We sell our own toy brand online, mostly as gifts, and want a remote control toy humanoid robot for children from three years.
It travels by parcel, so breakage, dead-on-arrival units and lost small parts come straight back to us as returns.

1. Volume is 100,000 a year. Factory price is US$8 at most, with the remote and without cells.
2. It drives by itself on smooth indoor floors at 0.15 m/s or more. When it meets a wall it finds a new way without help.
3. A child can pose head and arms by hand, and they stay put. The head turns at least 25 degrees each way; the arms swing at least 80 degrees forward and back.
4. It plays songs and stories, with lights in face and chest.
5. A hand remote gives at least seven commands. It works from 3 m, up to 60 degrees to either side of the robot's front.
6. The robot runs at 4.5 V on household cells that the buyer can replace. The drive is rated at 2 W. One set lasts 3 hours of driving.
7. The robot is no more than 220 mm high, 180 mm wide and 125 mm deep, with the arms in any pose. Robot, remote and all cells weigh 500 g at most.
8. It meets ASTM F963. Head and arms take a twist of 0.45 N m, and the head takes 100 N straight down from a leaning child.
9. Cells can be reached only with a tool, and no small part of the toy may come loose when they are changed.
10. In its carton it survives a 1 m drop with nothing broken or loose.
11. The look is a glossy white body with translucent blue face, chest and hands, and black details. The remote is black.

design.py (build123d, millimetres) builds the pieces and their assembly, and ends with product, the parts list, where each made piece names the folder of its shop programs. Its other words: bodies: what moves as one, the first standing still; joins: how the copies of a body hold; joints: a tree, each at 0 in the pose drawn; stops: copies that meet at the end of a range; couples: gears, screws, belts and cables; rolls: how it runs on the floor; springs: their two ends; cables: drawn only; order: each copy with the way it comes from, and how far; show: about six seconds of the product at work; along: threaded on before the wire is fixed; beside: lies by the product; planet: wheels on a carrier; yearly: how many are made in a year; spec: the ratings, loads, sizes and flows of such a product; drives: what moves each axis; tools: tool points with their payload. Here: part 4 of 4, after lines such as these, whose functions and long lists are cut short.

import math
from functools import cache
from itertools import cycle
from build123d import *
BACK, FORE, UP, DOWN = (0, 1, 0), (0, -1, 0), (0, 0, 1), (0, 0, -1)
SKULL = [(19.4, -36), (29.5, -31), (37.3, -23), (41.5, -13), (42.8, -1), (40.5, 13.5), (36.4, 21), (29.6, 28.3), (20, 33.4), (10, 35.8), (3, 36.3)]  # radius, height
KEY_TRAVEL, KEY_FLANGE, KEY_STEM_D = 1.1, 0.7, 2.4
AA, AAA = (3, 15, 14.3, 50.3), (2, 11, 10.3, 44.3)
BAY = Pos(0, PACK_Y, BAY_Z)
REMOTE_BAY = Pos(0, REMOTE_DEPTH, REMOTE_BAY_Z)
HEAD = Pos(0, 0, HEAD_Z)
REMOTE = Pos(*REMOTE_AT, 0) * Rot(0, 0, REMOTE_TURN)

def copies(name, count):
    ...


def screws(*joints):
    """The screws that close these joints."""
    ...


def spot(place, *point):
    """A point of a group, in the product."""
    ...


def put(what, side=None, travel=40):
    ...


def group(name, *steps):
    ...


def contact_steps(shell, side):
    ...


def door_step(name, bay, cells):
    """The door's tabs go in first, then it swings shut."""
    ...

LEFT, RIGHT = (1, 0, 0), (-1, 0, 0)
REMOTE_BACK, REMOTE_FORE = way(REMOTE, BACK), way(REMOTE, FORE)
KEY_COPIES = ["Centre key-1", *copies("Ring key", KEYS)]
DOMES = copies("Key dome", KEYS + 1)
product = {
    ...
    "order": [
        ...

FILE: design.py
        # The turret gear is pressed flush with its shaft while the turret is still open, with an anvil under the shaft's lower end
        group("gearbox", put("Gearbox floor-1"), put("Turret top-1", DOWN, 20), put("@turret shaft", DOWN, 20), put("Turret gear-1", UP, 12),
              put("@drive axle", DOWN, 15), put("Turret dish-1", DOWN, 15), put(screws("turret"), DOWN, 20), put(copies("Gear pin", 2), UP, 8), put("@motor", UP, 20),
              put("Crown gear-1", UP, 12), put("Spur gear-1", UP, 12), put("Gearbox lid-1", UP, 15), put(screws("gearbox"), DOWN, 30)),
        group("rear axle", put("Rear axle-1"), put("Free rear wheel-1", RIGHT, 65), put("Fast rear wheel-1", RIGHT, 12)),
        # The land of the base plate's ring is greased before the gearbox goes on
        group("chassis", put("Base plate-1"), put("@rear axle", UP, 20), put("@gearbox", UP, 25), put(screws("mount"), UP, 25)),
        put("@chassis", DOWN, 30), put(screws("base"), DOWN, 25),
        put(copies("AA cell", 3), BACK, 25), door_step("Battery door-1", BAY, AA), put("Door screw-1", BACK, 20),  # the maker first screws it through the door, in which it then stays
        group("key board", put("Key board-1"), put(DOMES, REMOTE_FORE, 5)),
        group("remote rear", put("Remote rear-1"), *contact_steps("Remote rear-1", REMOTE_BACK)),
        group("remote", put("Remote front-1"), put(["Left inlay-1", "Right inlay-1"], REMOTE_FORE, 20), put(KEY_COPIES, REMOTE_BACK, 25), put("@key board", REMOTE_BACK, 20), put(["Small screw-3", "Small screw-4"], REMOTE_BACK, 20),
              put([*copies("Side trim", 2), "Antenna-1", "Emitter-1"], REMOTE_BACK, 15), put("@remote rear", REMOTE_BACK, 20), put(screws("remote"), REMOTE_BACK, 30),
              put(copies("AAA cell", 2), REMOTE_BACK, 20), door_step("Remote door-1", REMOTE * REMOTE_BAY, AAA), put("Door screw-2", REMOTE_BACK, 20)),
        put("@remote", UP, 20),
    ],
    "beside": ["Remote front-1", "Remote rear-1"],
    "show": [
        {"move": {"left shoulder": -85, "right shoulder": -40, "neck": -25}, "seconds": 1.2},
        {"move": {"key 1": KEY_TRAVEL}, "light": True, "seconds": 0.4},
        {"move": {"key 1": 0, "drive axle": 360}, "seconds": 1.2, "steady": True},
        {"move": {"turret": 360}, "seconds": 0.8, "steady": True},
        {"move": {"left shoulder": 20, "right shoulder": -85, "neck": 25}, "seconds": 1.2},
        {"move": {"drive axle": 720, "left shoulder": 0, "right shoulder": 0, "neck": 0}, "seconds": 1.2},
    ],
    # The loads are the torque test of ASTM F963 on head and arms, and a hand that leans on the head.
    "spec": {"size": [None, None, 200], "grams": 374, "volts": 4.5, "watts": 2,
             "loads": [*({"joint": joint, "newton_metres": 0.45} for joint in ("neck", "left shoulder", "right shoulder")), {"on": "Head front-1", "newtons": 100, "way": list(DOWN), "at": spot(HEAD, 0, -3, SKULL[-1][1])}]},
}
